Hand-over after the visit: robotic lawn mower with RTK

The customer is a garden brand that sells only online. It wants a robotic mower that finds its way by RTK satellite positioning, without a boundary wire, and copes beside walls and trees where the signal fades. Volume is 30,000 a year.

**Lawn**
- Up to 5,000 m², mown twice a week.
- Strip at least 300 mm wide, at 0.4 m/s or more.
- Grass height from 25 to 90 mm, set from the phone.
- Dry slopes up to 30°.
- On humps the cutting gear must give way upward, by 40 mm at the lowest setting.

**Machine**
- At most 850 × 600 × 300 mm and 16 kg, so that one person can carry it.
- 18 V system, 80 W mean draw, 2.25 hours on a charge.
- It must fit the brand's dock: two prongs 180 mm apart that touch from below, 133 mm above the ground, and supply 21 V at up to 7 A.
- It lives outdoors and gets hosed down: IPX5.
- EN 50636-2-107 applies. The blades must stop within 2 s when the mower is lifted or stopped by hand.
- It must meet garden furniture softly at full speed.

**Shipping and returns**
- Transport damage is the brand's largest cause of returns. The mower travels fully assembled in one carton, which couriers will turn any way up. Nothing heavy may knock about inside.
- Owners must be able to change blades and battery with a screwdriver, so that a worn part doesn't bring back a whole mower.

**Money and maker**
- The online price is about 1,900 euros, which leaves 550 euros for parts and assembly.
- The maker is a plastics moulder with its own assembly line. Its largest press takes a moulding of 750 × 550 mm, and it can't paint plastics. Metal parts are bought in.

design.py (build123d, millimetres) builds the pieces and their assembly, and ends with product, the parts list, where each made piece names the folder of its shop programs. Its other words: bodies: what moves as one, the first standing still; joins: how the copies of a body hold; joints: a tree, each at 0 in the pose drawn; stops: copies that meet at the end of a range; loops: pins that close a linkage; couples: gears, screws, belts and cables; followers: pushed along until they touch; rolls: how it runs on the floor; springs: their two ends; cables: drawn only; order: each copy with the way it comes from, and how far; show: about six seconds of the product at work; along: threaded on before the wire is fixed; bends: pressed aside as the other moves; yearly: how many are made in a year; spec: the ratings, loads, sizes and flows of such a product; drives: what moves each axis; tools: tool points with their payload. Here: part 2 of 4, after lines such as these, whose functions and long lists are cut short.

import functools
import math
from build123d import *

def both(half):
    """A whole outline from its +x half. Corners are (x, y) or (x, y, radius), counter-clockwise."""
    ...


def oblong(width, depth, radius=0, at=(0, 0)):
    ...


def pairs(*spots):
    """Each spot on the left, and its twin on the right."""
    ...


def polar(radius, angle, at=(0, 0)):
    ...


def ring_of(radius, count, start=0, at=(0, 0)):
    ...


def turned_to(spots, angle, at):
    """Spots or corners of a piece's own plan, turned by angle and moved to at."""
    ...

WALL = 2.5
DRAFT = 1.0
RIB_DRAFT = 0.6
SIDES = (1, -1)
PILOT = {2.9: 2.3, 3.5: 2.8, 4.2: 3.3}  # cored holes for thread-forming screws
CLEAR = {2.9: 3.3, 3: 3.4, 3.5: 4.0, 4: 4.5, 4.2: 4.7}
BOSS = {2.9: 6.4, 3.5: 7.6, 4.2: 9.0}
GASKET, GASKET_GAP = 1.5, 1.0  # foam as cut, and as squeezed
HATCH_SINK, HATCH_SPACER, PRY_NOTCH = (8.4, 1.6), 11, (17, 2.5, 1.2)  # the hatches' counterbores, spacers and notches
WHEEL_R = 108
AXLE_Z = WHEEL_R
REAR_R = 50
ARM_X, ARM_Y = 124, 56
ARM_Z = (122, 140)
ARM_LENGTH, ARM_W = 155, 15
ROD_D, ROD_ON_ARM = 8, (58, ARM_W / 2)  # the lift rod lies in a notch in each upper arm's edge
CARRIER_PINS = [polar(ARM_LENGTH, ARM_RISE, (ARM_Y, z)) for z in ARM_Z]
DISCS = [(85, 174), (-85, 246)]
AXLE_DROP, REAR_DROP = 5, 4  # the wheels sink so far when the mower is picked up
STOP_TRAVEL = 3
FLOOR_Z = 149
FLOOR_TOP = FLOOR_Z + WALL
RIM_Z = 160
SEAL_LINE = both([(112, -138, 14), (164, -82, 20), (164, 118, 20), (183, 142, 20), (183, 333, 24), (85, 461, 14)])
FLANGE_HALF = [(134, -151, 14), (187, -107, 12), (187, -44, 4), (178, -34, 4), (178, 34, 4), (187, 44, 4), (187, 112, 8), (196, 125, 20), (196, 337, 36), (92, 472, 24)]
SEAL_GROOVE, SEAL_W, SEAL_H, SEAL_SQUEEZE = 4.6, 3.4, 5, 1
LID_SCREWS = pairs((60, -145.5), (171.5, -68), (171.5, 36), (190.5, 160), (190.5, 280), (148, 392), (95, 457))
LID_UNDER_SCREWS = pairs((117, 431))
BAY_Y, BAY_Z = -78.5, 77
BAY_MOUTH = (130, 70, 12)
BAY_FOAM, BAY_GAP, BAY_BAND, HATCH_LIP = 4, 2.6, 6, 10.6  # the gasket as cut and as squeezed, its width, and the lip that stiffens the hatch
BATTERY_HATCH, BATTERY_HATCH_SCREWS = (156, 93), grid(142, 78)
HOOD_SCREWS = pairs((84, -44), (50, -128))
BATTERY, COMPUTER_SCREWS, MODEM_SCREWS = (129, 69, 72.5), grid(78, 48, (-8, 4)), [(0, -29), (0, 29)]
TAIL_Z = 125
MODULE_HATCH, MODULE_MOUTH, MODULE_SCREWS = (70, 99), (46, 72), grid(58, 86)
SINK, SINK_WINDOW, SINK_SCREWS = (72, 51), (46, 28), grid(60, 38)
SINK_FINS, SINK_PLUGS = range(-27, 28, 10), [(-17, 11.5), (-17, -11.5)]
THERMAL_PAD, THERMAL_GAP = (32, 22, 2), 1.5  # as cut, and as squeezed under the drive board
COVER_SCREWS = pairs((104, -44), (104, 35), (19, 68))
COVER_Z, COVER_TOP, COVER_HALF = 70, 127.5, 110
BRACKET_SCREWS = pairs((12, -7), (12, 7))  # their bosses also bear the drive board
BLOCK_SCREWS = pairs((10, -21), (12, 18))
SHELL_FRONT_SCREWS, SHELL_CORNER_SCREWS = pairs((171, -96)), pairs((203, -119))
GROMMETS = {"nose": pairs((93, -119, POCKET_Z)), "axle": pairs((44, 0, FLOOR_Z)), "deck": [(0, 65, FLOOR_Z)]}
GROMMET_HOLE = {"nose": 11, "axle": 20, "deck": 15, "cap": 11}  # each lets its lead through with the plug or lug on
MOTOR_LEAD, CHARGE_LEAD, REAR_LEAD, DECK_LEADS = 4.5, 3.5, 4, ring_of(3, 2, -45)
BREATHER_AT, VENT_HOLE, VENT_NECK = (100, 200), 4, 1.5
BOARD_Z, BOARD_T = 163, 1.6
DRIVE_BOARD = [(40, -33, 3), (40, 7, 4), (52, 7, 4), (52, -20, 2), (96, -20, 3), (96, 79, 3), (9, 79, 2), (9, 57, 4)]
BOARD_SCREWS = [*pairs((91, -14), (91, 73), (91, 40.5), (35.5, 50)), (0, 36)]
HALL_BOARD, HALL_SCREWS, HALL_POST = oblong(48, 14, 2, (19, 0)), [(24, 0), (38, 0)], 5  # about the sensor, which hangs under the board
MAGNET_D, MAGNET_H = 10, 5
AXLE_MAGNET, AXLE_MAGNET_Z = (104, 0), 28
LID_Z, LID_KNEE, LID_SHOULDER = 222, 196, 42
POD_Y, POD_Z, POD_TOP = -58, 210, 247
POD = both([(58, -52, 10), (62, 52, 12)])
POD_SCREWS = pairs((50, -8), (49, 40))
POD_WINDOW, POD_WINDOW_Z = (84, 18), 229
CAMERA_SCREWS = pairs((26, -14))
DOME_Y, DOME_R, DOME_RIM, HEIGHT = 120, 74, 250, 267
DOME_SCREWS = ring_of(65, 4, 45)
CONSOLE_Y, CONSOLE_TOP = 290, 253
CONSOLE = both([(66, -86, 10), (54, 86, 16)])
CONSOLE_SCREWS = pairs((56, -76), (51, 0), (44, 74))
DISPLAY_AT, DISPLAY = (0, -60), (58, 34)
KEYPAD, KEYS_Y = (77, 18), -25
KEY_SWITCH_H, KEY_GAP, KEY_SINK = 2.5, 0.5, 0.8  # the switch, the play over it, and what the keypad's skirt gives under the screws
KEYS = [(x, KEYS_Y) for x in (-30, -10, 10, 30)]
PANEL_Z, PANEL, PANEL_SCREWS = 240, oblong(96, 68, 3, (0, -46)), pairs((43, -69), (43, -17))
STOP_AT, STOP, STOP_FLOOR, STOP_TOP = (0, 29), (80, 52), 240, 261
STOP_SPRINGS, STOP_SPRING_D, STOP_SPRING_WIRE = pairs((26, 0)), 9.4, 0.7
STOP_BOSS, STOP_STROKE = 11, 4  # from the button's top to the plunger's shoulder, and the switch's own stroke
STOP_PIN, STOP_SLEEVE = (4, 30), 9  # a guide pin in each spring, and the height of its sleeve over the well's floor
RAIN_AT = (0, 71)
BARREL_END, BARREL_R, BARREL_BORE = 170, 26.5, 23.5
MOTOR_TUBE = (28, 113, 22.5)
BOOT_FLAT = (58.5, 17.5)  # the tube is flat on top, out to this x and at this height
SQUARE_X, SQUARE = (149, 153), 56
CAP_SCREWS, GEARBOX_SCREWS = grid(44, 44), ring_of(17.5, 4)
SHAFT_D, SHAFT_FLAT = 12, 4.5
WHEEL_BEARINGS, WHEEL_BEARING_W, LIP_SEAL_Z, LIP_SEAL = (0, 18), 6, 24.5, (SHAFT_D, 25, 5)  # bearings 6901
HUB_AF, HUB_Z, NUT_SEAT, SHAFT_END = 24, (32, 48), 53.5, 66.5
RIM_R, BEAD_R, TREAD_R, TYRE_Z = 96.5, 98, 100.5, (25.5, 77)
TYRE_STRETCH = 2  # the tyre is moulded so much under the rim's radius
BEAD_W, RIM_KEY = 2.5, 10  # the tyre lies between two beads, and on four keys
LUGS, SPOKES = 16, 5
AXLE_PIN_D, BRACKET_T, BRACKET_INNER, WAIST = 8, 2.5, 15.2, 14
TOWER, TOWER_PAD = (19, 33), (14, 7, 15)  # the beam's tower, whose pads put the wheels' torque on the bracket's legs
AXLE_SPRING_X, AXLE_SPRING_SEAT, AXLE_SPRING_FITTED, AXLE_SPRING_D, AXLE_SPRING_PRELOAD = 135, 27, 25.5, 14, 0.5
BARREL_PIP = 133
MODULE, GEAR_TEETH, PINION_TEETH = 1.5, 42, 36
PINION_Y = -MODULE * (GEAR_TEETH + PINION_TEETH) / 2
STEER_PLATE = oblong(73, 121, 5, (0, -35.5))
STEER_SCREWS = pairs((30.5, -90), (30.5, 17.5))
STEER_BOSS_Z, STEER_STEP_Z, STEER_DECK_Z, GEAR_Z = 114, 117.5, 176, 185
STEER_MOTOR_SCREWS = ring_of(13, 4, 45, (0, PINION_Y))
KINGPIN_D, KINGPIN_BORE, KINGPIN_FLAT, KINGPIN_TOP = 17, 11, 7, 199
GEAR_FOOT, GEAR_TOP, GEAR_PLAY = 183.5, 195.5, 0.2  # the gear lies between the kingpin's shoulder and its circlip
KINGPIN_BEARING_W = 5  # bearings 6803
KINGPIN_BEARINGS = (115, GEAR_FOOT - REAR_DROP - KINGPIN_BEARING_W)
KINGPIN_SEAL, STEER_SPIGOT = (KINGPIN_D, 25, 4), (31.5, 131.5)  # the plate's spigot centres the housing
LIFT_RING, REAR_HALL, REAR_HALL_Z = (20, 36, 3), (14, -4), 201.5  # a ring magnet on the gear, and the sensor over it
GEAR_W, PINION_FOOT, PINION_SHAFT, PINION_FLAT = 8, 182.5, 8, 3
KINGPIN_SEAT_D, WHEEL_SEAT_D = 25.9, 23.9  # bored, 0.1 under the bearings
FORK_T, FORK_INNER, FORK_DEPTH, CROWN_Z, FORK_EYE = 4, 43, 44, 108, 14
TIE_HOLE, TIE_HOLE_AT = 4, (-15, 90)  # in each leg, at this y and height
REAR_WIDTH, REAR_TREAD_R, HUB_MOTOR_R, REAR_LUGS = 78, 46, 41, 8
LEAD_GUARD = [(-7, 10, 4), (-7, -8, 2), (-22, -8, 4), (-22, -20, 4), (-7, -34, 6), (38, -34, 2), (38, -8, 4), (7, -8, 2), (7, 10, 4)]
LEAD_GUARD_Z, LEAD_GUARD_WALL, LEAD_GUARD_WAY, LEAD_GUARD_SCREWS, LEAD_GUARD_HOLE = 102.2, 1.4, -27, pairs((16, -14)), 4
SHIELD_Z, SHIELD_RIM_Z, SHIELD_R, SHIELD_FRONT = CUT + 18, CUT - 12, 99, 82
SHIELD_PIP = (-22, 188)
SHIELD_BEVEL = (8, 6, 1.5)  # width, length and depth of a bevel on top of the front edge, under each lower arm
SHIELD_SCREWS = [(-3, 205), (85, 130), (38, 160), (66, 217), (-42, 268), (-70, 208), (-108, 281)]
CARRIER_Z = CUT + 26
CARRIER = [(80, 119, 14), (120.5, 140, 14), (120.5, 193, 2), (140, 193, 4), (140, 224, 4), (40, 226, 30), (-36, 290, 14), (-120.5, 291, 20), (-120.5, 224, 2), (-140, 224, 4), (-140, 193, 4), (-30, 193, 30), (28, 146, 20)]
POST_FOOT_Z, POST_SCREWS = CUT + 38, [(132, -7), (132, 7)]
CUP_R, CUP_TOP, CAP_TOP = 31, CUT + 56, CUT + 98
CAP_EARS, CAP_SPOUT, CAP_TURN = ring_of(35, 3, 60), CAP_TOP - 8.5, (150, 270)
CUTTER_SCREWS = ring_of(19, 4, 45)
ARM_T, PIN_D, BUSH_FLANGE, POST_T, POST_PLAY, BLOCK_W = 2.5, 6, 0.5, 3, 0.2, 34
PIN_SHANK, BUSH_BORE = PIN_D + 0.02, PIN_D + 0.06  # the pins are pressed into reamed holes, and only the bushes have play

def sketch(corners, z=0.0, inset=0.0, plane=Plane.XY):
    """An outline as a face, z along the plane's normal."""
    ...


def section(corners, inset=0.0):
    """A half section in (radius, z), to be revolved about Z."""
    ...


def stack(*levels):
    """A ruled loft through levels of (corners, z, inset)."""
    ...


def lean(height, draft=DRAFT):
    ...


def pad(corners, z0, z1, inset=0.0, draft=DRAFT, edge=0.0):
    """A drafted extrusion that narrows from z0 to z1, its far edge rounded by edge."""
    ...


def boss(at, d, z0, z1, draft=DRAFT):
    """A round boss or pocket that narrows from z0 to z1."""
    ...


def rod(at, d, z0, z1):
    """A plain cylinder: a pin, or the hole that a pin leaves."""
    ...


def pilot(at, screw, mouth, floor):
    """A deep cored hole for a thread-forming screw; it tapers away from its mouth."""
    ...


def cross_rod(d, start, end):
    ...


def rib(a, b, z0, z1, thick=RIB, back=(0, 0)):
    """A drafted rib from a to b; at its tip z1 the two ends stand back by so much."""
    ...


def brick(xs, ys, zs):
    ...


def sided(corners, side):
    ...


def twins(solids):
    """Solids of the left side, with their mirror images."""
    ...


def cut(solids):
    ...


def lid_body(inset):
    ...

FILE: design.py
def make_upper_chassis():
    flange_top = RIM_Z + WALL
    deck_holes = [*turned_to(DOME_SCREWS, 0, (0, DOME_Y)), *turned_to(CONSOLE_SCREWS, 0, (0, CONSOLE_Y))]
    with BuildPart() as lid:
        add([lid_body(0), pad(both(FLANGE_HALF), RIM_Z, flange_top), pad(SEAL_LINE, RIM_Z, FLOOR_TOP + SEAL_H - SEAL_SQUEEZE, -WALL / 2),
             *[boss(s, BOSS[3.5], RIM_Z + 1, RIM_Z + 14) for s in LID_UNDER_SCREWS]])
        cut(lid_body(WALL))
        add([boss(s, BOSS[2.9], POD_Z - 1, POD_Z + 8) for s in turned_to(CAMERA_SCREWS, 0, (0, POD_Y))])
        cut([*[rod(s, CLEAR[3.5], RIM_Z - 1, flange_top + 1) for s in LID_SCREWS], *[rod(s, CLEAR[4.2], RIM_Z - 1, flange_top + 1) for s in SHELL_FRONT_SCREWS],
             *[rod(s, PILOT[3.5], RIM_Z - 1, RIM_Z + 12.5) for s in LID_UNDER_SCREWS], *[rod(s, CLEAR[3.5], LID_Z - 4, LID_Z + 1) for s in deck_holes],
             *[rod(s, CLEAR[3.5], POD_Z - 4, POD_Z + 1) for s in turned_to(POD_SCREWS, 0, (0, POD_Y))],
             *[rod(s, PILOT[2.9], POD_Z - 0.7, POD_Z + 9) for s in turned_to(CAMERA_SCREWS, 0, (0, POD_Y))],
             # Ways for the leads of camera, antenna and console, and the breather
             rod((0, POD_Y + 20), 16, POD_Z - 4, POD_Z + 1), rod((0, DOME_Y), 12, LID_Z - 4, LID_Z + 1), rod((0, CONSOLE_Y + 4), 30, LID_Z - 4, LID_Z + 1),
             rod(BREATHER_AT, VENT_HOLE, LID_Z - 4, LID_Z + 1), rod(BREATHER_AT, VENT_HOLE + 1.6, LID_Z - 4, LID_Z - VENT_NECK)])
    return lid.part


def hatch_plate(size, screws, gap, turn):
    """z = 0 is the face that shows. Spacers limit the gasket's squeeze to that gap, and two notches take a screwdriver."""
    (sink_d, sink), (width, reach, depth) = HATCH_SINK, PRY_NOTCH
    notches = [turned_to(oblong(width, 2 * reach, 1, (0, s * min(size) / 2)), turn, (0, 0)) for s in SIDES]
    with BuildPart() as plate:
        add([pad(oblong(*size, 7), WALL, 0, edge=0.8), *[boss(s, HATCH_SPACER, 1, WALL + gap) for s in screws]])
        cut([*[rod(s, CLEAR[3.5], -1, WALL + gap + 1) for s in screws], *[rod(s, sink_d, -1, sink) for s in screws], *[pad(notch, -1, depth) for notch in notches]])
    return plate.part


def make_battery_hatch():
    """The pack stands on its lip and ribs, which keep it flat against the gasket."""
    mouth = oblong(*BAY_MOUTH)
    ribs = [*[rib((x, -36), (x, 36), 0, HATCH_LIP) for x in (-40, 0, 40)], rib((-66, 0), (66, 0), 0, HATCH_LIP - 1)]
    with BuildPart() as hatch:
        add([hatch_plate(BATTERY_HATCH, BATTERY_HATCH_SCREWS, BAY_GAP, 0), pad(mouth, WALL - 1, HATCH_LIP, 0.2)])
        cut([pad(mouth, HATCH_LIP + 1, WALL + 0.5, 2.6).cut(*ribs), pad(oblong(134, 74, 12), -0.1, 0.8, draft=50)])
    return hatch.part


def make_module_hatch():
    with BuildPart() as hatch:
        add([hatch_plate(MODULE_HATCH, MODULE_SCREWS, GASKET_GAP, 90), pad(oblong(*MODULE_MOUTH, 8), WALL - 1, WALL + 4, 0.2)])
        cut([pad(oblong(*MODULE_MOUTH, 8), WALL + 5, WALL + 0.5, 2.2), pad(oblong(54, 80, 11), -0.1, 0.8, draft=50)])
        add([boss(s, BOSS[2.9], WALL, 11.5) for s in MODEM_SCREWS])
        cut([rod(s, PILOT[2.9], WALL, 12) for s in MODEM_SCREWS])
    return hatch.part


def make_battery_hood():
    """Holds the pack down and carries the navigation computer; z = 0 lies on the chassis bosses."""
    screws = turned_to(HOOD_SCREWS, 0, (0, -BAY_Y))
    with BuildPart() as hood:
        add(pad(both([(55, -54, 3), (59, -43, 3), (72, -40, 6), (74, 24, 4), (90, 29, 4), (90, 41, 4)]), 0, WALL))
        add([*[rib((x, -30), (x, 30), 1, -3) for x in (-50, -20, 20)], *[boss(s, BOSS[2.9], 1, WALL + 7) for s in COMPUTER_SCREWS]])
        cut([*[rod(s, CLEAR[3.5], -1, 4) for s in screws], *[rod(s, PILOT[2.9], 1, 12) for s in COMPUTER_SCREWS], pad(oblong(18, 28, 3, (53, 12)), -1, 4, draft=0)])
    return hood.part


SINK_BARS = BOARD_Z - THERMAL_GAP - FLOOR_Z + GASKET_GAP


def make_finned_plate():
    """z = 0 is the face under the gasket. Three bars reach up to the drive board's thermal pad."""
    with BuildPart() as plate:
        add(pad(oblong(*SINK, 5), 0, -3, draft=2, edge=0.8))
        add([*[pad(oblong(2.6, 43 if abs(x) < 26 and x != SINK_PLUGS[0][0] else 10 if x == SINK_PLUGS[0][0] else 24, 1.2, (x, 0)), -2, -12, draft=2.5) for x in SINK_FINS],
             *[pad(oblong(6, 24, 2, (x, 0)), -1, SINK_BARS, draft=2.5) for x in (-8, 4, 16)], *[boss(s, 6.5, -1, GASKET_GAP, 3) for s in SINK_SCREWS]])
        cut([*[boss(s, CLEAR[3.5] + 0.5, -4, 2, 3) for s in SINK_SCREWS], *[boss(s, VENT_HOLE + 0.15, -4, 1, 3) for s in SINK_PLUGS],
             *[boss(s, VENT_HOLE + 1.8, 1, VENT_NECK - 3, 3) for s in SINK_PLUGS]])
    return plate.part


def gasket(outer, inner, screws=(), border=0.0, thick=GASKET):
    """Foam as it is cut; it is notched round the spacers that limit its squeeze."""
    with BuildPart() as foam:
        extrude(sketch(outer), thick, (0, 0, 1))
        extrude(sketch(inner, 0, border), thick, (0, 0, 1), mode=Mode.SUBTRACT)
        if screws:
            cut([rod(s, 14, -1, 2) for s in screws])
    return foam.part


def make_battery_gasket():
    width, depth, radius = BAY_MOUTH
    return gasket(oblong(width + 2 * BAY_BAND, depth + 2 * BAY_BAND, radius + BAY_BAND), oblong(*BAY_MOUTH), thick=BAY_FOAM)


def make_module_gasket():
    return gasket(oblong(*MODULE_HATCH, 12), oblong(*MODULE_MOUTH, 8), MODULE_SCREWS)


def make_plate_gasket():
    return gasket(oblong(*SINK, 12), oblong(*SINK_WINDOW, 8), SINK_SCREWS)


def make_steering_gasket():
    return gasket([(x, y, 14) for x, y, _ in STEER_PLATE], oblong(56, 102, 27, (0, -34.5)), STEER_SCREWS)


def make_console_gasket():
    return gasket(CONSOLE, CONSOLE, border=4.2)


def make_pod_gasket():
    return gasket(POD, POD, border=4.2)


def make_dome_gasket():
    return ring(2 * DOME_R - 8.4, 2 * DOME_R, GASKET)


# ---- On the upper chassis; z = 0 is the face that they stand on
def make_dome():
    rim, top = DOME_RIM - LID_Z, HEIGHT - LID_Z
    sphere = ((DOME_R - 0.5) ** 2 + (top - rim) ** 2) / (2 * (top - rim))

    def crown(inset):
        radius = DOME_R - 0.5 - inset
        edge = (radius, top - sphere + math.sqrt((sphere - inset) ** 2 - radius**2))
        foot = GASKET_GAP - bool(inset)
        with BuildPart() as body:
            with BuildSketch(Plane.XZ):
                with BuildLine():
                    Polyline((0, top - inset), (0, foot), (DOME_R - inset, foot), edge)
                    RadiusArc(edge, (0, top - inset), inset - sphere)
                make_face()
                fillet(vertices().sort_by_distance((*edge, 0))[0], 6 - inset)
            revolve()
        return body.part

    with BuildPart() as dome:
        add(crown(0))
        cut(crown(WALL))
        add([boss(s, BOSS[3.5] + 0.5, rim + 3, 0, RIB_DRAFT) & crown(1).fuse(rod((0, 0), 2 * DOME_R - 5, 0, 5)) for s in DOME_SCREWS])
        cut([pilot(s, 3.5, -1, rim) for s in DOME_SCREWS])
    return dome.part


def stop_drain():
    """Lets the rain out of the stop button's well, under the shell"""
    return Plane((0, STOP_AT[1], STOP_FLOOR - LID_Z + 2.5), x_dir=(0, 1, 0), z_dir=(1, 0, 0)) * pad(oblong(1.8, 5.4, 0.8), 100, STOP[0] / 2 - 2, -lean(60, RIB_DRAFT), RIB_DRAFT)


def make_console():
    top, floor, panel_top = CONSOLE_TOP - LID_Z, STOP_FLOOR - LID_Z, PANEL_Z + BOARD_T - LID_Z
    well = oblong(STOP[0] + 1.2, STOP[1] + 1.2, 9, STOP_AT)
    guides, pin_end = turned_to(STOP_SPRINGS, 0, STOP_AT), STOP_TOP - WALL - STOP_PIN[1] - STOP_TRAVEL - LID_Z
    grip_x, grip_y = [size / 2 + 0.4 for size in KEYPAD]  # four ribs, between which the keypad is pushed
    grips = [rib(a, b, top - 1, top - WALL - 3) for s in SIDES for a, b in (((s * grip_x, KEYS_Y - 4), (s * grip_x, KEYS_Y + 4)), ((-30, KEYS_Y + s * grip_y), (30, KEYS_Y + s * grip_y)))]
    with BuildPart() as console:
        add(pad(CONSOLE, GASKET_GAP, top, edge=4))
        cut(pad(CONSOLE, 0, top - WALL, WALL, edge=1.5))
        add([pad(well, top - 1, floor - WALL, -WALL), *[boss(s, BOSS[3.5] + 0.5, top - 1.5, 0, RIB_DRAFT) for s in CONSOLE_SCREWS], *[boss(s, BOSS[2.9], top - 1, panel_top) for s in PANEL_SCREWS],
             rib((STOP[0] / 2 + 2, STOP_AT[1]), (56.5, STOP_AT[1]), top - 1.5, floor - 2, 4.6), *grips, *[boss(s, 8.4, floor - 1, pin_end - 2.5) for s in guides]])
        cut([pad(well, top + 1, floor).cut(*[boss(s, 7.8, floor - 1, floor + STOP_SLEEVE) for s in guides]), *[boss(s, STOP_PIN[0] + 0.7, floor + STOP_SLEEVE + 0.1, pin_end - 0.5, RIB_DRAFT) for s in guides],
             pad(oblong(DISPLAY[0] + 8.4, DISPLAY[1] + 8.4, 3, DISPLAY_AT), top + 1, top - 1), pad(oblong(*DISPLAY, 2, DISPLAY_AT), top, top - 4, draft=0),
             *[rod(s, 12.6, top - 4, top + 1) for s in KEYS], rod(STOP_AT, 16.3, floor - 4, floor + 1), rod(RAIN_AT, 14.3, top - 4, top + 1), stop_drain(),
             *[pilot(s, 3.5, -1, top - WALL) for s in CONSOLE_SCREWS], *[rod(s, PILOT[2.9], panel_top - 1, top - 2) for s in PANEL_SCREWS]])
    return console.part


def make_display_window():
    with BuildPart() as window:
        extrude(sketch(oblong(DISPLAY[0] + 8, DISPLAY[1] + 8, 3)), 1, (0, 0, 1))
    return window.part


def make_keypad():
    """z = 0 is the foot of its skirt, as moulded. The panel board's screws squeeze the skirt, and the bead on its rim against the console."""
    height = CONSOLE_TOP - WALL - PANEL_Z - BOARD_T
    keys = [(x, 0) for x, _ in KEYS]
    with BuildPart() as keypad:
        add(pad(oblong(*KEYPAD, 4), 0, height, draft=2))
        cut(pad(oblong(*KEYPAD, 4), -1, height - 1, 1.5, 2))
        add(pad(oblong(*KEYPAD, 4), height - 0.5, height + SEAL_SQUEEZE, 0.4, 2) - pad(oblong(*KEYPAD, 4), height + 2, height - 1, 1.5, 2))
        for key in keys:
            add([pad(oblong(12, 12, 5.9, key), height - 0.5, height + 4 + KEY_SINK, edge=1), boss(key, 4.5, height - 0.5, KEY_SWITCH_H + KEY_GAP + KEY_SINK, 3)])
    return keypad.part


def make_stop_button():
    """z = 0 is its top. The switch's plunger is screwed into its boss; two pins guide it, and its skirt lands on the well's floor before the switch bottoms."""
    skirt = STOP_FLOOR + STOP_TRAVEL - STOP_TOP
    with BuildPart() as button:
        add(stack((oblong(*STOP, 8.4), skirt, 0), (oblong(*STOP, 8.4), -8, 0.2), (oblong(*STOP, 8.4), 0, 4)))
        fillet(button.faces().sort_by(Axis.Z)[-1].edges(), 2)
        cut(stack((oblong(*STOP, 8.4), skirt - 1, 2.2), (oblong(*STOP, 8.4), -8.5, 2.4), (oblong(*STOP, 8.4), -WALL, 5.3)))
        add([boss((0, 0), BOSS[4.2], -1, -STOP_BOSS), *[boss(s, 7.8, -1, skirt + STOP_SLEEVE + 0.4) for s in STOP_SPRINGS]])
        cut([pilot((0, 0), 4.2, -STOP_BOSS - 1, -WALL + 0.5), *[rod(s, STOP_PIN[0] - 0.05, skirt, -WALL) for s in STOP_SPRINGS]])
    return button.part


def pod_face():
    """The camera pod's front face, with its normal outward, at the middle of the window."""
    height = POD_WINDOW_Z - POD_Z
    return Plane((0, POD[0][1] + lean(height - GASKET_GAP), height), x_dir=(1, 0, 0), z_dir=(0, -1, lean(1)))


def pod_window():
    return pod_face() * pad(oblong(*POD_WINDOW, 6), 40, -4, -lean(40, 2), 2)


def make_camera_housing():
    top = POD_TOP - POD_Z
    with BuildPart() as housing:
        add(pad(POD, GASKET_GAP, top, edge=6))
        cut(pad(POD, 0, top - WALL, WALL, edge=3.5))
        add([boss(s, BOSS[3.5] + 0.5, top - 2, 0, RIB_DRAFT) for s in POD_SCREWS])
        cut([pod_window(), *[pilot(s, 3.5, -1, top - 4.5) for s in POD_SCREWS]])
    return housing.part


def make_camera_window():
    with BuildPart() as window:
        extrude(sketch(oblong(POD_WINDOW[0] + 8, POD_WINDOW[1] + 6, 8)), 1, (0, 0, 1))
    return window.part


def board(corners, holes):
    with BuildPart() as laminate:
        extrude(sketch(corners), BOARD_T, (0, 0, 1))
        with Locations(*[(*s, BOARD_T) for s in holes]):
            Hole(1.6)
    return laminate.part


def make_drive_board():
    return board(both(DRIVE_BOARD), BOARD_SCREWS)


def make_panel_board():
    return board(PANEL, PANEL_SCREWS)


def make_hall_board():
    return board(HALL_BOARD, HALL_SCREWS)


# ---- Front axle and wheels
def about_x(profile):
    """A half section in (x, radius), revolved about X."""
    return Solid.revolve(sketch(profile), 360, Axis.X)


def axle_bore():
    """The room for the left gearmotor, with the rebate for the O-ring at its mouth. Behind the motor its roof is flat, for the boot, and runs on under the tube's step."""
    (start, step, radius), (flat_x, flat_z) = MOTOR_TUBE, BOOT_FLAT
    bore = about_x([(start + 1.5, 0), (start + 1.5, 4), (start + 5, radius - 3.7), (step + 3, radius - 2.9), (step + 3, BARREL_BORE - 0.5), (BARREL_END - 1.2, BARREL_BORE),
                    (BARREL_END - 1.2, BARREL_BORE + 1.7), (BARREL_END + 1, BARREL_BORE + 1.7), (BARREL_END + 1, 0)])
    roof_line = [(start, flat_z - WALL - 0.2), (flat_x + WALL, flat_z - WALL + 0.1), (flat_x + WALL, radius), (start, radius)]
    return bore - Solid.extrude(sketch(roof_line, -radius, 0, Plane.XZ), (0, -2 * radius, 0))


def two_way(corners, height, draft=DRAFT):
    """A block that is drafted up and down from z = 0."""
    return stack((corners, -height, lean(height, draft)), (corners, 0, 0), (corners, height, lean(height, draft)))


def make_axle_beam():
    """About the middle of the axle. The pin runs along y."""
    start, step, radius = MOTOR_TUBE
    flange, face = SQUARE_X
    lead_way, spring = GROMMETS["axle"][0], (AXLE_SPRING_X, 0)
    square = [oblong(face - x, SQUARE - 2 * slim, 0, ((face + x) / 2, 0)) for x, slim in ((flange + 0.5, 0.5), (flange, 0))]
    collar = two_way(oblong(3.8, 54, 0, (step + 1.5, 0)), 27) & Solid.extrude(sketch(oblong(60, 54, 11), step - 2, 0, Plane.YZ), (8, 0, 0))
    columns = Plane.YZ.offset(face) * Compound([*[boss(s, BOSS[3.5] + 0.4, -1, BARREL_END - face) for s in CAP_SCREWS], *[rib((0.82 * x, 0.82 * y), (x, y), -1, BARREL_END - face - 2) for x, y in CAP_SCREWS]])
    gussets = [rib((step + 2, y), (step + 11, y), -9, -26.6 if y else -30, 2, (0, 7)) for y in (-20, 20)] + [rib((step + 2, 0), (step + 10, 0), -24, -29, 2, (0, 6))]
    tube = about_x([(start - 1.5, 0), (start - 1.5, 1), (start + 2, radius), (step + 1, radius), (step + 1, BARREL_R), (face, BARREL_R), (BARREL_END, BARREL_R - 0.2), (BARREL_END, 0)])
    side = [tube - pad(oblong(2 * BOOT_FLAT[0], 60), BOOT_FLAT[1], radius + 1, draft=-DRAFT), collar, stack((square[0], -SQUARE / 2, 0), (square[1], 0, 0), (square[0], SQUARE / 2, 0)),
            *columns.solids(), *gussets, boss(AXLE_MAGNET, MAGNET_D + 4, 18, AXLE_MAGNET_Z + MAGNET_H), boss(spring, AXLE_SPRING_D + 3, 21, AXLE_SPRING_SEAT),
            boss((BARREL_PIP, 0), 4, 1 - BARREL_R, -1 - BARREL_R, 10)]
    holes = [axle_bore(), *[cross_rod(PILOT[3.5], (face + 1, *s), (BARREL_END + 1, *s)) for s in CAP_SCREWS], rod(lead_way, GROMMET_HOLE["axle"], BOOT_FLAT[1] - 4, radius),
             rod(AXLE_MAGNET, MAGNET_D + 0.2, AXLE_MAGNET_Z, AXLE_MAGNET_Z + MAGNET_H + 1), boss(AXLE_MAGNET, MAGNET_D - 2, AXLE_MAGNET_Z + 1, radius + 0.5)]
    (tower_w, tower_h), (pad_w, pad_h, pad_y) = TOWER, TOWER_PAD
    with BuildPart() as beam:
        add(two_way(oblong(2 * start + 8, 2 * WAIST), 17))
        cut([pad(oblong(3 * start, 2 * WAIST - 5.4), s * 18, s * 1.4) for s in SIDES])
        add([cross_rod(15, (0, 1.5 - WAIST, 0), (0, WAIST - 1.5, 0)), two_way(oblong(2.4, 2 * WAIST - 3), 16), *twins(side)])
        add([rib((0, 1.5 - WAIST), (0, WAIST - 1.5), 1, tower_h - 1, 3), *[rib((-tower_w / 2, s * (WAIST - 1.8)), (tower_w / 2, s * (WAIST - 1.8)), 1, tower_h, 3.2) for s in SIDES],
             *[brick((-pad_w / 2, pad_w / 2), (s * (WAIST - 1), s * pad_y), (tower_h - pad_h - 1, tower_h - 1)) for s in SIDES]])
        cut([*twins(holes), cross_rod(AXLE_PIN_D + 2, (0, -20, 0), (0, 20, 0))])
    return beam.part


def bent_u(half_inner, top, thick, foot, plane):
    """The section of a U that is bent from plate, open downward, with inner radii of one thickness."""
    corners = [(half_inner + thick, foot), (half_inner + thick, top, 2 * thick), (-half_inner - thick, top, 2 * thick), (-half_inner - thick, foot),
               (-half_inner, foot), (-half_inner, top - thick, thick), (half_inner, top - thick, thick), (half_inner, foot)]
    return sketch(corners, 0, 0, plane)


def leg(width, shoulder, top, eye, eye_z):
    """A leg that narrows from its shoulder to a round end about the eye."""
    taper = math.atan2(width / 2, shoulder - eye_z) - math.asin((eye - 0.5) / math.hypot(width / 2, shoulder - eye_z))
    return both([(width / 2 - (shoulder - eye_z + eye) * math.tan(taper), eye_z - eye, eye - 2), (width / 2, shoulder), (width / 2, top)])


BRACKET_LEG = leg(40, 28, FLOOR_Z - AXLE_Z + 1, 11, -AXLE_DROP)
BRACKET_SLOT = oblong(AXLE_PIN_D + 0.15, AXLE_PIN_D + AXLE_DROP, AXLE_PIN_D / 2, (0, -AXLE_DROP / 2))
FORK_LEG = leg(FORK_DEPTH, CROWN_Z - 12, CROWN_Z + FORK_T + 1, FORK_EYE, REAR_R)
FORK_SLOT = [(4.1, 30), (4.1, REAR_R + 5, 2), (-4.1, REAR_R + 5, 2), (-4.1, 30)]


def make_axle_bracket():
    """The mower's weight rests on the pin at the top of the slots; picked up, it lets the axle down to their foot."""
    top = FLOOR_Z - AXLE_Z
    with BuildPart() as bracket:
        extrude(bent_u(BRACKET_INNER, top, BRACKET_T, -20, Plane.YZ), 25, both=True)
        extrude(sketch(BRACKET_LEG, 0, 0, Plane.XZ), 25, both=True, mode=Mode.INTERSECT)
        extrude(sketch(BRACKET_SLOT, 0, 0, Plane.XZ), 25, both=True, mode=Mode.SUBTRACT)
        cut([rod(s, CLEAR[4.2], top - 5, top + 1) for s in BRACKET_SCREWS])
    return bracket.part


def clevis_pin(d, grip, e_clip):
    """z = 0 under the head, the shank toward -z; the E-clip's groove lies behind the grip."""
    r, groove, behind, end = d / 2, e_clip[0], -grip - e_clip[2] - 0.05, -grip - 3
    with BuildPart() as pin:
        revolve(section([(0, 2), (r + 2, 2, 0.5), (r + 2, 0), (r, 0), (r, -grip), (groove / 2, -grip), (groove / 2, behind), (r, behind), (r, end + 0.5), (r - 0.5, end), (0, end)]))
    return pin.part


AXLE_CLIP, PIN_CLIP = (7, 14, 0.9), (5, 11, 0.7)  # DIN 6799: groove, outside and thickness
AXLE_GRIP, BLOCK_GRIP, POST_GRIP = 2 * (BRACKET_INNER + BRACKET_T) + 0.3, BLOCK_W + 0.2, ARM_T + BUSH_FLANGE + POST_PLAY + POST_T + 0.3


def make_axle_pin():
    return clevis_pin(AXLE_PIN_D, AXLE_GRIP, AXLE_CLIP)


def make_block_pin():
    return clevis_pin(PIN_SHANK, BLOCK_GRIP, PIN_CLIP)


def make_deck_pin():
    return clevis_pin(PIN_SHANK, POST_GRIP, PIN_CLIP)


COVER_HALF_WIDTH, COVER_SLOT = 28.6, oblong(16, 70, 7.9, (0, 24))


def cover_trough(inset, beyond=0):
    """The trough's outer body, or with an inset the room in it."""
    outline = both([(COVER_HALF_WIDTH - 1 - inset, COVER_Z + inset, 9 - inset), (COVER_HALF_WIDTH - inset, COVER_TOP + bool(inset))])
    return Solid.extrude(sketch(outline, -2 * COVER_HALF, 0, Plane.YZ), (4 * COVER_HALF, 0, 0)) & pad(oblong(2 * (COVER_HALF + beyond), 80), COVER_TOP + 2, COVER_Z - 1, draft=RIB_DRAFT)


def cover_slot():
    return pad(COVER_SLOT, COVER_Z - 1, COVER_TOP + 1, draft=RIB_DRAFT)

def make_axle_cover():
    """Screwed to the chassis; the axle swings inside it."""
    ear_z = COVER_TOP - WALL
    front, rear, middle = COVER_SCREWS[0], COVER_SCREWS[2], COVER_SCREWS[4]
    ears = [pad(oblong(13, 25, 6, (front[0], front[1] + 6)), COVER_TOP, ear_z), pad(oblong(12, 15, 5.5, (rear[0], rear[1] - 1.5)), COVER_TOP, ear_z),
            pad([(8, 26.5), (30, 26.5), (28, middle[1] + 7, 8), (9, middle[1] + 7, 8)], COVER_TOP, ear_z),
            *[rib((front[0] + dx, -26.5), (front[0] + dx, front[1]), ear_z + 1, COVER_Z + 22, 2.2, (0, 14)) for dx in (-5.2, 5.2)],
            *[rib((x, 26.5), (x - (x > 20), middle[1] + 1), ear_z + 1, COVER_Z + 4, 2.4, (0, 36)) for x in (9.8, 28)], rib((10, 44), (27, 44), ear_z + 1, 104)]
    with BuildPart() as cover:
        add([cover_trough(0), *twins(ears)])
        cut(cover_trough(WALL, 5).cut(pad(COVER_SLOT, COVER_Z + 1, COVER_Z + 13, -WALL)))
        cut([cover_slot(), *[rod(s, CLEAR[3.5], ear_z - 1, COVER_TOP + 1) for s in COVER_SCREWS]])
    return cover.part


def make_end_cap():
    """Closes the barrel, carries the gearmotor on its back, and holds a bearing on each side of a shoulder, and a lip seal."""
    top = LIP_SEAL_Z + LIP_SEAL[2] + 0.5
    with BuildPart() as cap:
        add(pad(oblong(SQUARE, SQUARE, 4), 0, 8))
        cut(pad(oblong(SQUARE, SQUARE, 4), 9, 3, 2))
        add([boss((0, 0), 29.4, 1, top), boss((0, 0), 2 * BARREL_BORE - 0.3, 1, -4), *[rib(polar(13, a), polar(26, a), 1, top - 6, 2.2, (0, 10)) for a in range(45, 360, 90)]])
        cut([rod((0, 0), WHEEL_SEAT_D, -1, WHEEL_BEARINGS[0] + WHEEL_BEARING_W), rod((0, 0), WHEEL_SEAT_D, WHEEL_BEARINGS[1], LIP_SEAL_Z),
             boss((0, 0), LIP_SEAL[1] - 0.1, top + 1, LIP_SEAL_Z, RIB_DRAFT), boss((0, 0), 21.6, LIP_SEAL_Z, 0, RIB_DRAFT)])
        cut([boss((0, 0), 42.4, -5, 0), *[rod(s, CLEAR[3.5], -1, 4) for s in CAP_SCREWS], *[rod(s, CLEAR[3], -1, 4) for s in GEARBOX_SCREWS]])
        chamfer(cap.faces().sort_by(Axis.Z)[-1].inner_wires()[0].edges(), 0.5)
    return cap.part


def d_shape(d, flat, z0, z1):
    """A shaft, or its hole, with one flat toward +x."""
    return rod((0, 0), d, z0, z1) - brick((flat, d), (-d, d), (z0 - 1, z1 + 1))


def hexagon(across):
    return ring_of(across / math.sqrt(3), 6)


def make_wheel_hub():
    with BuildPart() as hub:
        extrude(sketch([(*s, 1) for s in hexagon(HUB_AF)], HUB_Z[0]), HUB_Z[1] - HUB_Z[0], (0, 0, 1))
        cut(d_shape(SHAFT_D + 0.06, SHAFT_FLAT + 0.04, 0, NUT_SEAT))
    return hub.part


def wheel_pockets(inset):
    """Five pockets in the inner face, deepest at the hub."""
    mouth, floor = [(20, -13.5, 2), (81, -10, 8), (81, 10, 8), (20, 13.5, 2)], [(20, -11, 2), (58, -8, 6), (58, 8, 6), (20, 11, 2)]
    pocket = stack((mouth, 20, inset), (floor, 40 - inset, inset * 0.8)) - boss((0, 0), 63 + 2 * inset, 50, 10)
    return [Rot(Z=k * 360 / SPOKES) * pocket for k in range(SPOKES)]


def rim_keys(radius, width):
    """Four keys across the rim, from bead to bead."""
    inner, outer = TYRE_Z
    key = [(radius - 1.5, -width / 2 - 0.5), (radius + 1.2, -width / 2), (radius + 1.2, width / 2), (radius - 1.5, width / 2 + 0.5)]
    return [pad(turned_to(key, a, (0, 0)), inner + 2, outer - 1, draft=0) for a in range(0, 360, 90)]


def make_wheel():
    inner, outer = TYRE_Z
    seat = HUB_Z[1] + 3
    with BuildPart() as wheel:
        revolve(section([(0, 12), (29.8, 12), (30, 21), (BEAD_R - 1, inner + 1), (BEAD_R, inner + 2), (BEAD_R, inner + 1 + BEAD_W), (RIM_R, inner + 1 + BEAD_W), (RIM_R, outer - BEAD_W), (BEAD_R, outer - BEAD_W),
                         (BEAD_R, outer), (0, outer)]))
        add(rim_keys(RIM_R, RIM_KEY))
        room = Solid.revolve(section([(0, HUB_Z[0] + WALL), (29.6, HUB_Z[0] + WALL, 1), (29.9, 23.5), (RIM_R - 3.3, inner + 3.4, 1), (RIM_R - WALL, outer + 1), (0, outer + 1)]), 360, Axis.Z)
        socket = pad([(*s, 1) for s in hexagon(HUB_AF)], HUB_Z[0], seat, -3, RIB_DRAFT)
        spokes = [rib(polar(14, a), polar(29.2, a), HUB_Z[0], HUB_Z[1] - 6) for a in range(0, 360, 360 // SPOKES)]
        stays = [rib(polar(82, a), polar(RIM_R - 1, a), inner + 1, outer - 4.5, 2.2, (7, 0)) for a in range(18, 360, 180 // SPOKES)]
        cut(room.cut(*wheel_pockets(-WALL), socket, *spokes, *stays))
        cut([*wheel_pockets(0), boss((0, 0), 55, 11, HUB_Z[0]), pad([(*s, 1) for s in hexagon(HUB_AF)], HUB_Z[0] - 1, HUB_Z[1], -0.2, RIB_DRAFT), rod((0, 0), SHAFT_D + 0.3, HUB_Z[0], seat + 1),
             pad(turned_to(oblong(7, 9, 0.5, (80, 0)), 108, (0, 0)), inner - 3, inner + 5, draft=0)])
    return wheel.part


def lug(corners, radius, top, angle, along, slope):
    """A tread block at that angle round the tyre; its outline has x round the tyre and y across it."""
    return Plane((0, 0, along), x_dir=(*polar(1, angle + 90), 0), z_dir=(*polar(1, angle), 0)) * pad(corners, radius - 1, top, 0, slope)


def bar(length, width):
    return both([(2.6, -length / 2, 3), (width / 2, width / 2 - length / 2, 4), (width / 2, length / 2 - width / 2, 4), (2.6, length / 2, 3)])


def stud(size, way):
    return [(-0.62 * size, -0.45 * size * way, 4), (0.62 * size, -0.45 * size * way, 4), (0, 0.9 * size * way, 4)]


def tread(radius, top, count, middle, bar_size, stud_size, stud_at, notch, slope):
    """Notched bars down the middle, and between them a stud at each edge."""
    block = lug(bar(*bar_size), radius, top, 0, middle, slope) - Plane((0, 0, middle), x_dir=(0, 1, 0), z_dir=(1, 0, 0)) * pad(oblong(30, notch), top + 1, top - (top - radius) * 0.45, 0, 25)
    studs = [lug(stud(stud_size, -s), radius, top, 180 / count, middle + s * stud_at, slope) for s in SIDES]
    return [Rot(Z=k * 360 / count) * one for k in range(count) for one in (block, *studs)]


def make_tyre():
    inner, outer = TYRE_Z
    bore, rebate = RIM_R - TYRE_STRETCH, BEAD_R - TYRE_STRETCH
    with BuildPart() as tyre:
        revolve(section([(rebate, inner), (TREAD_R - 0.5, inner, 1.5), (TREAD_R, (inner + outer) / 2), (TREAD_R - 0.2, outer), (rebate, outer), (rebate, outer - BEAD_W), (bore, outer - BEAD_W),
                         (bore, inner + 1 + BEAD_W), (rebate, inner + 1 + BEAD_W)]))
        cut(rim_keys(bore, RIM_KEY + 0.6))
        add(tread(TREAD_R, WHEEL_R - 0.05, LUGS, (inner + outer) / 2, (34, 14.6), 14, 18, 14, 23))
    return tyre.part


def cover_slots(inset):
    slot = [(27, -7, 2), (84, -12, 3), (84, 12, 3), (27, 7, 2)]
    facet = [(*polar(40, 36), 3), (*polar(86, 19), 3), (*polar(86, 53), 3)]
    top = TYRE_Z[1]
    return [Rot(Z=k * 360 / SPOKES) * s for k in range(SPOKES) for s in (pad(slot, top, top - 9 + inset, inset, 18), pad(facet, top, top - 4 + inset, inset, 25))]


def make_wheel_cover():
    """Held under the wheel's washer, which the nut draws onto the shaft's shoulder; its rim bears on the wheel's ribs."""
    top, seat = TYRE_Z[1] - 2, HUB_Z[1] + 3
    with BuildPart() as cover:
        revolve(section([(SHAFT_D / 2 + 0.15, seat), (16, seat, 3), (21.2, top - 9), (21.4, top - WALL), (RIM_R - 3, top - WALL), (RIM_R - 3, top, 0.6), (19, top), (18.9, top - 8.5), (13.8, NUT_SEAT, 1), (SHAFT_D / 2 + 0.15, NUT_SEAT)]))
        add([s & rod((0, 0), 2 * RIM_R, 0, top - 1) for s in cover_slots(-2.3)])
        cut(cover_slots(0))
    return cover.part


def make_hub_cap():
    """A soft plug; its ring stands 0.6 over the cover's bore."""
    top = TYRE_Z[1] - 2
    with BuildPart() as cap:
        revolve(section([(0, top + 2.2), (22, top + 2, 1), (22, top), (19.1, top), (18.9, top - 3.5), (19.5, top - 4.5), (19.5, top - 6), (18.2, top - 7.6), (16.8, top - 7.6), (16.6, top), (0, top + 0.2)]))
    return cap.part


# ---- Steering and rear wheel
def steering_oval(radius):
    return oblong(2 * radius, 2 * radius - PINION_Y, radius - 0.1, (0, PINION_Y / 2))


def make_steering_plate():
    top = TAIL_Z - GASKET_GAP
    step, motor, seat = oblong(60, 105, 28, (0, -34.5)), (0, PINION_Y), KINGPIN_BEARINGS[0] + KINGPIN_BEARING_W
    spigot, spigot_top = STEER_SPIGOT
    with BuildPart() as plate:
        add([pad(STEER_PLATE, top, top - WALL, edge=0.8), pad(step, top - 1.5, STEER_STEP_Z, 0, 40), pad(oblong(36, 36, 17.9, motor), STEER_STEP_Z + 1, STEER_BOSS_Z, 0, 8, 1.2),
             *[boss(s, 6.5, top - 1, TAIL_Z) for s in STEER_SCREWS]])
        cut([pad(step, top + 0.5, STEER_STEP_Z + WALL, 2, 35), boss(motor, 30.4, STEER_STEP_Z + 3, STEER_BOSS_Z + WALL, 8)])
        add([boss((0, 0), spigot, STEER_STEP_Z + 1, spigot_top, RIB_DRAFT), boss((0, 0), spigot, STEER_STEP_Z + 1, STEER_BOSS_Z)])
        chamfer(plate.faces().sort_by(Axis.Z)[-1].edges(), 0.5)
        cut([rod((0, 0), KINGPIN_SEAT_D, STEER_BOSS_Z - 1, seat), rod((0, 0), 23, seat - 1, seat + 4), boss((0, 0), KINGPIN_SEAL[1], spigot_top + 1, seat + WALL, RIB_DRAFT), *[rod(s, CLEAR[3.5], top - 4, TAIL_Z + 1) for s in STEER_SCREWS]])
        chamfer(plate.faces().sort_by(Axis.Z).filter_by(Plane.XY).filter_by(lambda f: f.inner_wires())[0].inner_wires()[0].edges(), 0.5)
    return plate.part


def steering_lead_way():
    return pad(oblong(30, 14, 0, (28, PINION_Y / 2)), TAIL_Z, TAIL_Z + 14, draft=3)


def make_steering_housing():
    """Stands on the tail's floor; it carries the gearmotor, the upper bearing and the rear lift sensor. Two ribs and a cross wall centre it on the plate's spigot."""
    foot, deck, shoulder = TAIL_Z + WALL, STEER_DECK_Z + WALL, KINGPIN_BEARINGS[1]
    posts, lobe = turned_to(HALL_SCREWS, 0, REAR_HALL), turned_to([(44.5, -6.5, 5), (44.5, 6.5, 5), (0, 6.5), (0, -6.5)], 0, REAR_HALL)
    reach = STEER_SPIGOT[0] / 2 - 0.55
    pilots = [*[rib(polar(reach, a), polar(19, a), STEER_DECK_Z + 1, foot, 2.8) for a in (30, 150)], rib((-19, -reach - 1.4), (19, -reach - 1.4), STEER_DECK_Z + 1, foot, 2.8)]
    with BuildPart() as housing:
        add([pad(oblong(70, 117, 4.5, (0, -36.5)), foot, foot + WALL), pad(steering_oval(20.5), foot + 1, deck, edge=2), *[boss(s, BOSS[3.5], foot + 1, foot + 13) for s in STEER_SCREWS],
             pad(lobe, foot, deck - 3), *[boss(s, BOSS[2.9] + 0.6, deck - 4, REAR_HALL_Z, RIB_DRAFT) for s in posts]])
        cut([pad(steering_oval(18), foot - 1, STEER_DECK_Z).cut(*pilots, boss((0, 0), 31, deck, shoulder - WALL)), pad(lobe, foot - 1, deck - 3 - WALL, 2.2)])
        add(boss((0, 0), 31, deck - 1, shoulder + KINGPIN_BEARING_W))
        cut([rod((0, 0), KINGPIN_SEAT_D, shoulder, deck + 6), rod((0, 0), 23, shoulder - 4, shoulder + 1), rod((0, PINION_Y), 14.1, deck - 4, deck + 1), steering_lead_way(),
             *[rod(s, CLEAR[3], deck - 4, deck + 1) for s in STEER_MOTOR_SCREWS], *[pilot(s, 3.5, foot - 1, foot + 11.5) for s in STEER_SCREWS],
             *[pilot(s, 2.9, REAR_HALL_Z + 1, REAR_HALL_Z - 10) for s in posts], *[boss(s, 3.4, deck - 6, REAR_HALL_Z - 12) for s in posts]])
        chamfer(housing.edges().filter_by(GeomType.CIRCLE).filter_by(lambda e: abs(e.radius - KINGPIN_SEAT_D / 2) < 0.01).sort_by(Axis.Z)[-1], 0.5)
    return housing.part


def gear_outline(teeth, phase):
    """Involute teeth of 20 degrees with 0.2 of backlash."""
    pitch, base = MODULE * teeth / 2, MODULE * teeth / 2 * math.cos(math.radians(20))
    involute = lambda r: math.tan(math.acos(base / r)) - math.acos(base / r)
    half = lambda r: math.degrees((math.pi * MODULE / 2 - 0.1) / (2 * pitch) + involute(pitch) - involute(max(r, base)))
    radii, edges = (pitch - 1.25 * MODULE, pitch, pitch + MODULE), []
    for k in range(teeth):
        middle = phase + k * 360 / teeth
        rise, fall = [polar(r, middle - half(r)) for r in radii], [polar(r, middle + half(r)) for r in radii[::-1]]
        edges += [Edge.make_three_point_arc(*rise), Edge.make_line(rise[-1], fall[0]), Edge.make_three_point_arc(*fall), Edge.make_line(fall[-1], polar(radii[0], middle + 360 / teeth - half(radii[0])))]
    return Pos(Z=GEAR_Z) * Face(Wire(edges))


def make_steering_gear():
    """Teeth on a ribbed web; the bore has two flats. The ring magnet is pressed over the hub, down to the ribs, and the kingpin's circlip overlaps it."""
    root, bore, foot, seat = MODULE * (GEAR_TEETH / 2 - 1.25), KINGPIN_D + 0.15, GEAR_FOOT, GEAR_Z + GEAR_W - 1
    with BuildPart() as gear:
        extrude(gear_outline(GEAR_TEETH, -90), GEAR_W, (0, 0, 1))
        cut(boss((0, 0), 2 * root - 4.6, GEAR_Z + GEAR_W + 1, GEAR_Z + WALL))
        add([boss((0, 0), 22.8, GEAR_Z + 1, seat, RIB_DRAFT), boss((0, 0), LIFT_RING[0] + 0.09, seat, GEAR_TOP - GEAR_PLAY, RIB_DRAFT), boss((0, 0), bore + 2.7, GEAR_Z + 1, foot),
             *[rib(polar(bore / 2 + 2, a), polar(root - 2, a), GEAR_Z + 1, seat) for a in range(30, 360, 60)]])
        cut(rod((0, 0), bore, foot - 1, GEAR_TOP + 1) & brick((-KINGPIN_FLAT - 0.06, KINGPIN_FLAT + 0.06), (-bore, bore), (foot - 2, GEAR_TOP + 2)))
    return gear.part


def make_steering_pinion():
    """It slides onto the flat of the gearbox's shaft, under a circlip."""
    with BuildPart() as pinion:
        extrude(gear_outline(PINION_TEETH, 90 + 180 / PINION_TEETH), GEAR_W, (0, 0, 1))
        add([boss((0, 0), 16, GEAR_Z + 1, PINION_FOOT, 10), boss((0, 0), 16, GEAR_Z + GEAR_W - 1, GEAR_TOP, 10)])
        cut(d_shape(PINION_SHAFT + 0.06, PINION_FLAT + 0.04, PINION_FOOT - 1, GEAR_TOP + 1))
    return pinion.part


KINGPIN_COLLAR, KINGPIN_GROOVE = 20, (16.2, 1.1)
KINGPIN_SEAT = KINGPIN_D - 0.05  # it slides in the bearings' inner rings, plating and all


def make_kingpin():
    r, bore, crown_top, groove = KINGPIN_SEAT / 2, KINGPIN_BORE / 2, CROWN_Z + FORK_T, KINGPIN_GROOVE[0] / 2
    with BuildPart() as kingpin:
        revolve(section([(bore + 1, CROWN_Z), (r - 0.5, CROWN_Z), (r, CROWN_Z + 0.5), (r, crown_top), (KINGPIN_COLLAR / 2, crown_top), (KINGPIN_COLLAR / 2, KINGPIN_BEARINGS[0]), (r, KINGPIN_BEARINGS[0]),
                         (r, GEAR_TOP), (groove, GEAR_TOP), (groove, GEAR_TOP + KINGPIN_GROOVE[1]), (r, GEAR_TOP + KINGPIN_GROOVE[1]), (r, KINGPIN_TOP - 0.5), (r - 0.5, KINGPIN_TOP),
                         (bore + 1, KINGPIN_TOP), (bore, KINGPIN_TOP - 1), (bore, CROWN_Z + 1)]))
        cut(twins([brick((KINGPIN_FLAT, 12), (-12, 12), (GEAR_FOOT, KINGPIN_TOP + 1))]))
    return kingpin.part


def make_fork():
    with BuildPart() as fork:
        extrude(bent_u(FORK_INNER, CROWN_Z + FORK_T, FORK_T, 30, Plane.XZ), 30, both=True)
        extrude(sketch(FORK_LEG, 0, 0, Plane.YZ), 60, both=True, mode=Mode.INTERSECT)
        extrude(sketch(FORK_SLOT, 0, 0, Plane.YZ), 60, both=True, mode=Mode.SUBTRACT)
        cut([rod((0, 0), KINGPIN_D, CROWN_Z - 1, CROWN_Z + 5), *[rod(s, LEAD_GUARD_HOLE, CROWN_Z - 1, CROWN_Z + 5) for s in LEAD_GUARD_SCREWS],
             cross_rod(TIE_HOLE, (-60, *TIE_HOLE_AT), (60, *TIE_HOLE_AT))])
    return fork.part


def lead_guard_mouth():
    return pad(oblong(10, REAR_LEAD + 3, 0, (LEAD_GUARD[5][0], LEAD_GUARD_WAY)), CROWN_Z + 1, LEAD_GUARD_Z + LEAD_GUARD_WALL + 0.1, draft=3)


def make_lead_guard():
    """Its rim lies against the crown; the lead comes in at the left end and leaves up the kingpin."""
    floor = LEAD_GUARD_Z + LEAD_GUARD_WALL
    with BuildPart() as guard:
        add(pad(LEAD_GUARD, CROWN_Z, LEAD_GUARD_Z))
        cut([pad(LEAD_GUARD, CROWN_Z + 1, floor, LEAD_GUARD_WALL), lead_guard_mouth()])
        add([boss(s, BOSS[2.9], floor - 1, CROWN_Z) for s in LEAD_GUARD_SCREWS])
        cut([rod(s, PILOT[2.9], LEAD_GUARD_Z - 1, CROWN_Z + 1) for s in LEAD_GUARD_SCREWS])
    return guard.part


def make_rear_tyre():
    half = REAR_WIDTH / 2
    with BuildPart() as tyre:
        revolve(section([(HUB_MOTOR_R - 0.2, -half), (REAR_TREAD_R - 0.6, -half, 2), (REAR_TREAD_R, 0), (REAR_TREAD_R - 0.6, half, 2), (HUB_MOTOR_R - 0.2, half)]))
        add(tread(REAR_TREAD_R - 0.6, REAR_R - 0.1, REAR_LUGS, 0, (44, 17), 17, 29, 20, 28))
    return tyre.part


# ---- Deck
def shield_walls(profile):
    """A section in (radius, z) swept round the outside of each disc, and tapered off toward the front."""
    walls = []
    for (x, y), side, sweep in zip(DISCS, SIDES, (75, 95)):
        face = Pos(x, y) * section(sided(profile, side))
        taper = Solid.extrude(sketch([(100, SHIELD_Z), (126, SHIELD_Z), (158, SHIELD_RIM_Z), (158, 50), (100, 50)], -400, 0, Plane.YZ), (800, 0, 0))
        walls += [Solid.revolve(face, sweep, Axis((x, y, 0), (0, 0, side))), Solid.extrude(face, (0, 126 - y, 0)) - taper]
    return walls


def make_shield():
    (left_x, left_y), (right_x, right_y) = DISCS
    top, r, (width, length, depth) = SHIELD_Z + WALL, SHIELD_R, SHIELD_BEVEL
    plate = [(left_x + r, SHIELD_FRONT, 4), (left_x + r, left_y + 66, r - 1), (14, 311, 10), (-52, 311, 30), (-75, right_y + r, 0), (right_x - r, right_y + r, r - 1), (right_x - r, SHIELD_FRONT, 4)]
    wall = [(r - 9, SHIELD_Z), (r - 0.8, SHIELD_Z, 5), (r + 10, SHIELD_RIM_Z), (r + 16.1, SHIELD_RIM_Z), (r + 16, SHIELD_RIM_Z + WALL), (r + 11.7, SHIELD_RIM_Z + WALL), (r + 1, top), (r - 9, top)]
    with BuildPart() as shield:
        extrude(sketch(plate, SHIELD_Z), WALL, (0, 0, 1))
        add([*shield_walls(wall), rib((left_x + 29, left_y + 88.5), (13, 309), SHIELD_Z + 1, SHIELD_Z - 6, 2.2)])
        add([boss(SHIELD_PIP, 5, SHIELD_Z + 1, SHIELD_Z - 0.8, 10), rib((-170, 92), (170, 92), top - 1, top + 0.8, 2.4), *[boss(s, 56, top - 1, top + 4).cut(boss(s, 52, top + 5, top)) for s in DISCS]])
        cut([*[rod(s, 39, SHIELD_Z - 1, top + 1) for s in DISCS], *[rod(s, CLEAR[3.5], SHIELD_Z - 1, top + 1) for s in SHIELD_SCREWS]])
        cut(twins([rib((ARM_X, SHIELD_FRONT - 2 * length), (ARM_X, SHIELD_FRONT + length), top, top - 2 * depth, width, (0, 2 * length))]))
    return shield.part


POST_SPOTS = pairs(*turned_to(POST_SCREWS, 0, (0, CARRIER_PINS[0][0])))
CUP_SCREWS = [s for at, turn in zip(DISCS, CAP_TURN) for s in turned_to(CAP_EARS, turn, at)]
CUTTER_SPOTS = [s for at in DISCS for s in turned_to(CUTTER_SCREWS, 0, at)]


def make_carrier():
    floor, rim = CARRIER_Z + WALL, CARRIER_Z + 11
    with BuildPart() as carrier:
        add(pad(CARRIER, CARRIER_Z, rim))
        cut(pad(CARRIER, rim + 1, floor, 2.2))
        add([rib(a, b, floor - 1, rim - 1, 2.2) for a, b in (((60, 184), (-60, 236)), ((-121, 208), (121, 208)), ((-14.5, 182), (16.5, 244)))])
        add([*[boss(s, 2 * CUP_R + 1.4, floor - 1, CUP_TOP, RIB_DRAFT) for s in DISCS], *[boss(s, BOSS[3.5] + 0.6, floor - 1, CUP_TOP, RIB_DRAFT) for s in CUP_SCREWS],
             *[boss(s, BOSS[3.5], floor - 1, POST_FOOT_Z) for s in POST_SPOTS], *[boss(s, BOSS[3.5], floor - 1, z) for s in SHIELD_SCREWS for z in (SHIELD_Z + WALL, rim - 3)]])
        cut([*[boss(s, 2 * CUP_R - 4.8, CUP_TOP + 1, floor, RIB_DRAFT) for s in DISCS], *[rod(s, 2 * CUP_R - 1.6, CUP_TOP - 1.2, CUP_TOP + 1) for s in DISCS],
             *[rod(s, 49.6, floor - 1.2, floor + 1) - rod(s, 45.6, floor - 2, floor + 2) for s in DISCS], *[rod(s, 22.1, CARRIER_Z - 1, floor + 1) for s in DISCS],
             *[rod(s, CLEAR[4], CARRIER_Z - 1, floor + 1) for s in CUTTER_SPOTS],
             *[pilot(s, 3.5, CUP_TOP + 1, floor) for s in CUP_SCREWS], *[pilot(s, 3.5, POST_FOOT_Z + 1, CARRIER_Z - 1) for s in POST_SPOTS],
             *[pilot(s, 3.5, SHIELD_Z, rim - 4.5) for s in SHIELD_SCREWS]])
    return carrier.part


def cap_spout():
    return cross_rod(GROMMET_HOLE["cap"], (CUP_R - 9, 0, CAP_SPOUT - CUP_TOP), (2 * CUP_R, 0, CAP_SPOUT - CUP_TOP))


def make_motor_cap():
    """z = 0 lies on the cup. The lead leaves over the motor's end, through a split rubber sleeve in the spout."""
    top = CAP_TOP - CUP_TOP
    with BuildPart() as cap:
        revolve(section([(0, top), (CUP_R - 1.2, top, 3), (CUP_R - 0.5, WALL), (CUP_R + 0.7, WALL), (CUP_R + 0.8, 0), (CUP_R - 2.6, 0), (CUP_R - 2.7, -4), (CUP_R - 4.1, -4),
                         (CUP_R - 4.2, 0), (CUP_R - 4.7, top - WALL, 2), (0, top - WALL)]))
        add([pad(turned_to(oblong(10, 9, 4.4, (34.6, 0)), math.degrees(math.atan2(y, x)), (0, 0)), 0, WALL) for x, y in CAP_EARS])
        cut([cap_spout(), *[rod(s, CLEAR[3.5], -1, 4) for s in CAP_EARS]])
    return cap.part


POST_FACE = ARM_X - ARM_T / 2 - BUSH_FLANGE - POST_PLAY
POST_W, POST_TOP, POST_TOE, POST_CORNERS = 28, CARRIER_PINS[1][1] + 8, POST_SCREWS[0][0] + 6, (6, 3)


def make_deck_post():
    """The left one, with y = 0 at its pins; the right one is the same, turned round."""
    back, foot = POST_FACE - POST_T, POST_FOOT_Z
    bend = [(back, POST_TOP), (back, foot, 2 * POST_T), (POST_TOE, foot), (POST_TOE, foot + POST_T), (POST_FACE, foot + POST_T, POST_T), (POST_FACE, POST_TOP)]
    with BuildPart() as post:
        extrude(section(bend), POST_W / 2, both=True)
        fillet(post.edges().filter_by(Axis.X).group_by(Axis.Z)[-1], POST_CORNERS[0])
        fillet(post.edges().filter_by(Axis.Z).group_by(Axis.X)[-1], POST_CORNERS[1])
        cut([*[cross_rod(PIN_D, (back - 1, 0, z), (POST_FACE + 1, 0, z)) for _, z in CARRIER_PINS], *[rod(s, CLEAR[3.5], foot - 1, foot + 4) for s in POST_SCREWS]])
    return post.part


ARM_HOLES, ARM_HOLE = [(0, 0), (ARM_LENGTH, 0)], PIN_D + 1


def make_deck_arm():
    with BuildPart() as arm:
        with BuildSketch():
            with Locations((ARM_LENGTH / 2, 0)):
                SlotCenterToCenter(ARM_LENGTH, ARM_W)
            with Locations(*ARM_HOLES):
                Circle(ARM_HOLE / 2, mode=Mode.SUBTRACT)
            with Locations(ROD_ON_ARM):
                Circle(ROD_D / 2, mode=Mode.SUBTRACT)
        extrude(amount=ARM_T)
    return arm.part


ROD_HALF = ARM_X + ARM_T / 2 + 3


def make_lift_rod():
    """Welded to both upper arms in a jig, it keeps the deck level from side to side."""
    with BuildPart() as lift_rod:
        Cylinder(ROD_D / 2, 2 * ROD_HALF)
    return lift_rod.part


def make_pivot_block(hole=PIN_D):
    """x = y = 0 at the arms' pivots. The arms run in its slot, between two hollow cheeks."""
    foot, ear = ARM_Z[0] - 10, FLOOR_Z - WALL
    with BuildPart() as block:
        add([pad(oblong(BLOCK_W, 25, 3, (0, -0.5)), FLOOR_Z - 1, foot, edge=2), pad(both([(14.5, -26, 4), (17.5, -12, 2), (17.5, 23, 4)]), FLOOR_Z, ear)])
        cut([*twins([pad(oblong(10.2, 20.4, 1, (9.7, -0.5)), FLOOR_Z + 1, foot + WALL, draft=RIB_DRAFT)]), pad(oblong(5, 40, 1, (0, 10.5)), foot - 1, FLOOR_Z + 1, draft=RIB_DRAFT),
             *[cross_rod(hole, (-20, 0, z), (20, 0, z)) for z in ARM_Z], *[rod(s, CLEAR[3.5], ear - 1, FLOOR_Z + 1) for s in BLOCK_SCREWS]])
    return block.part
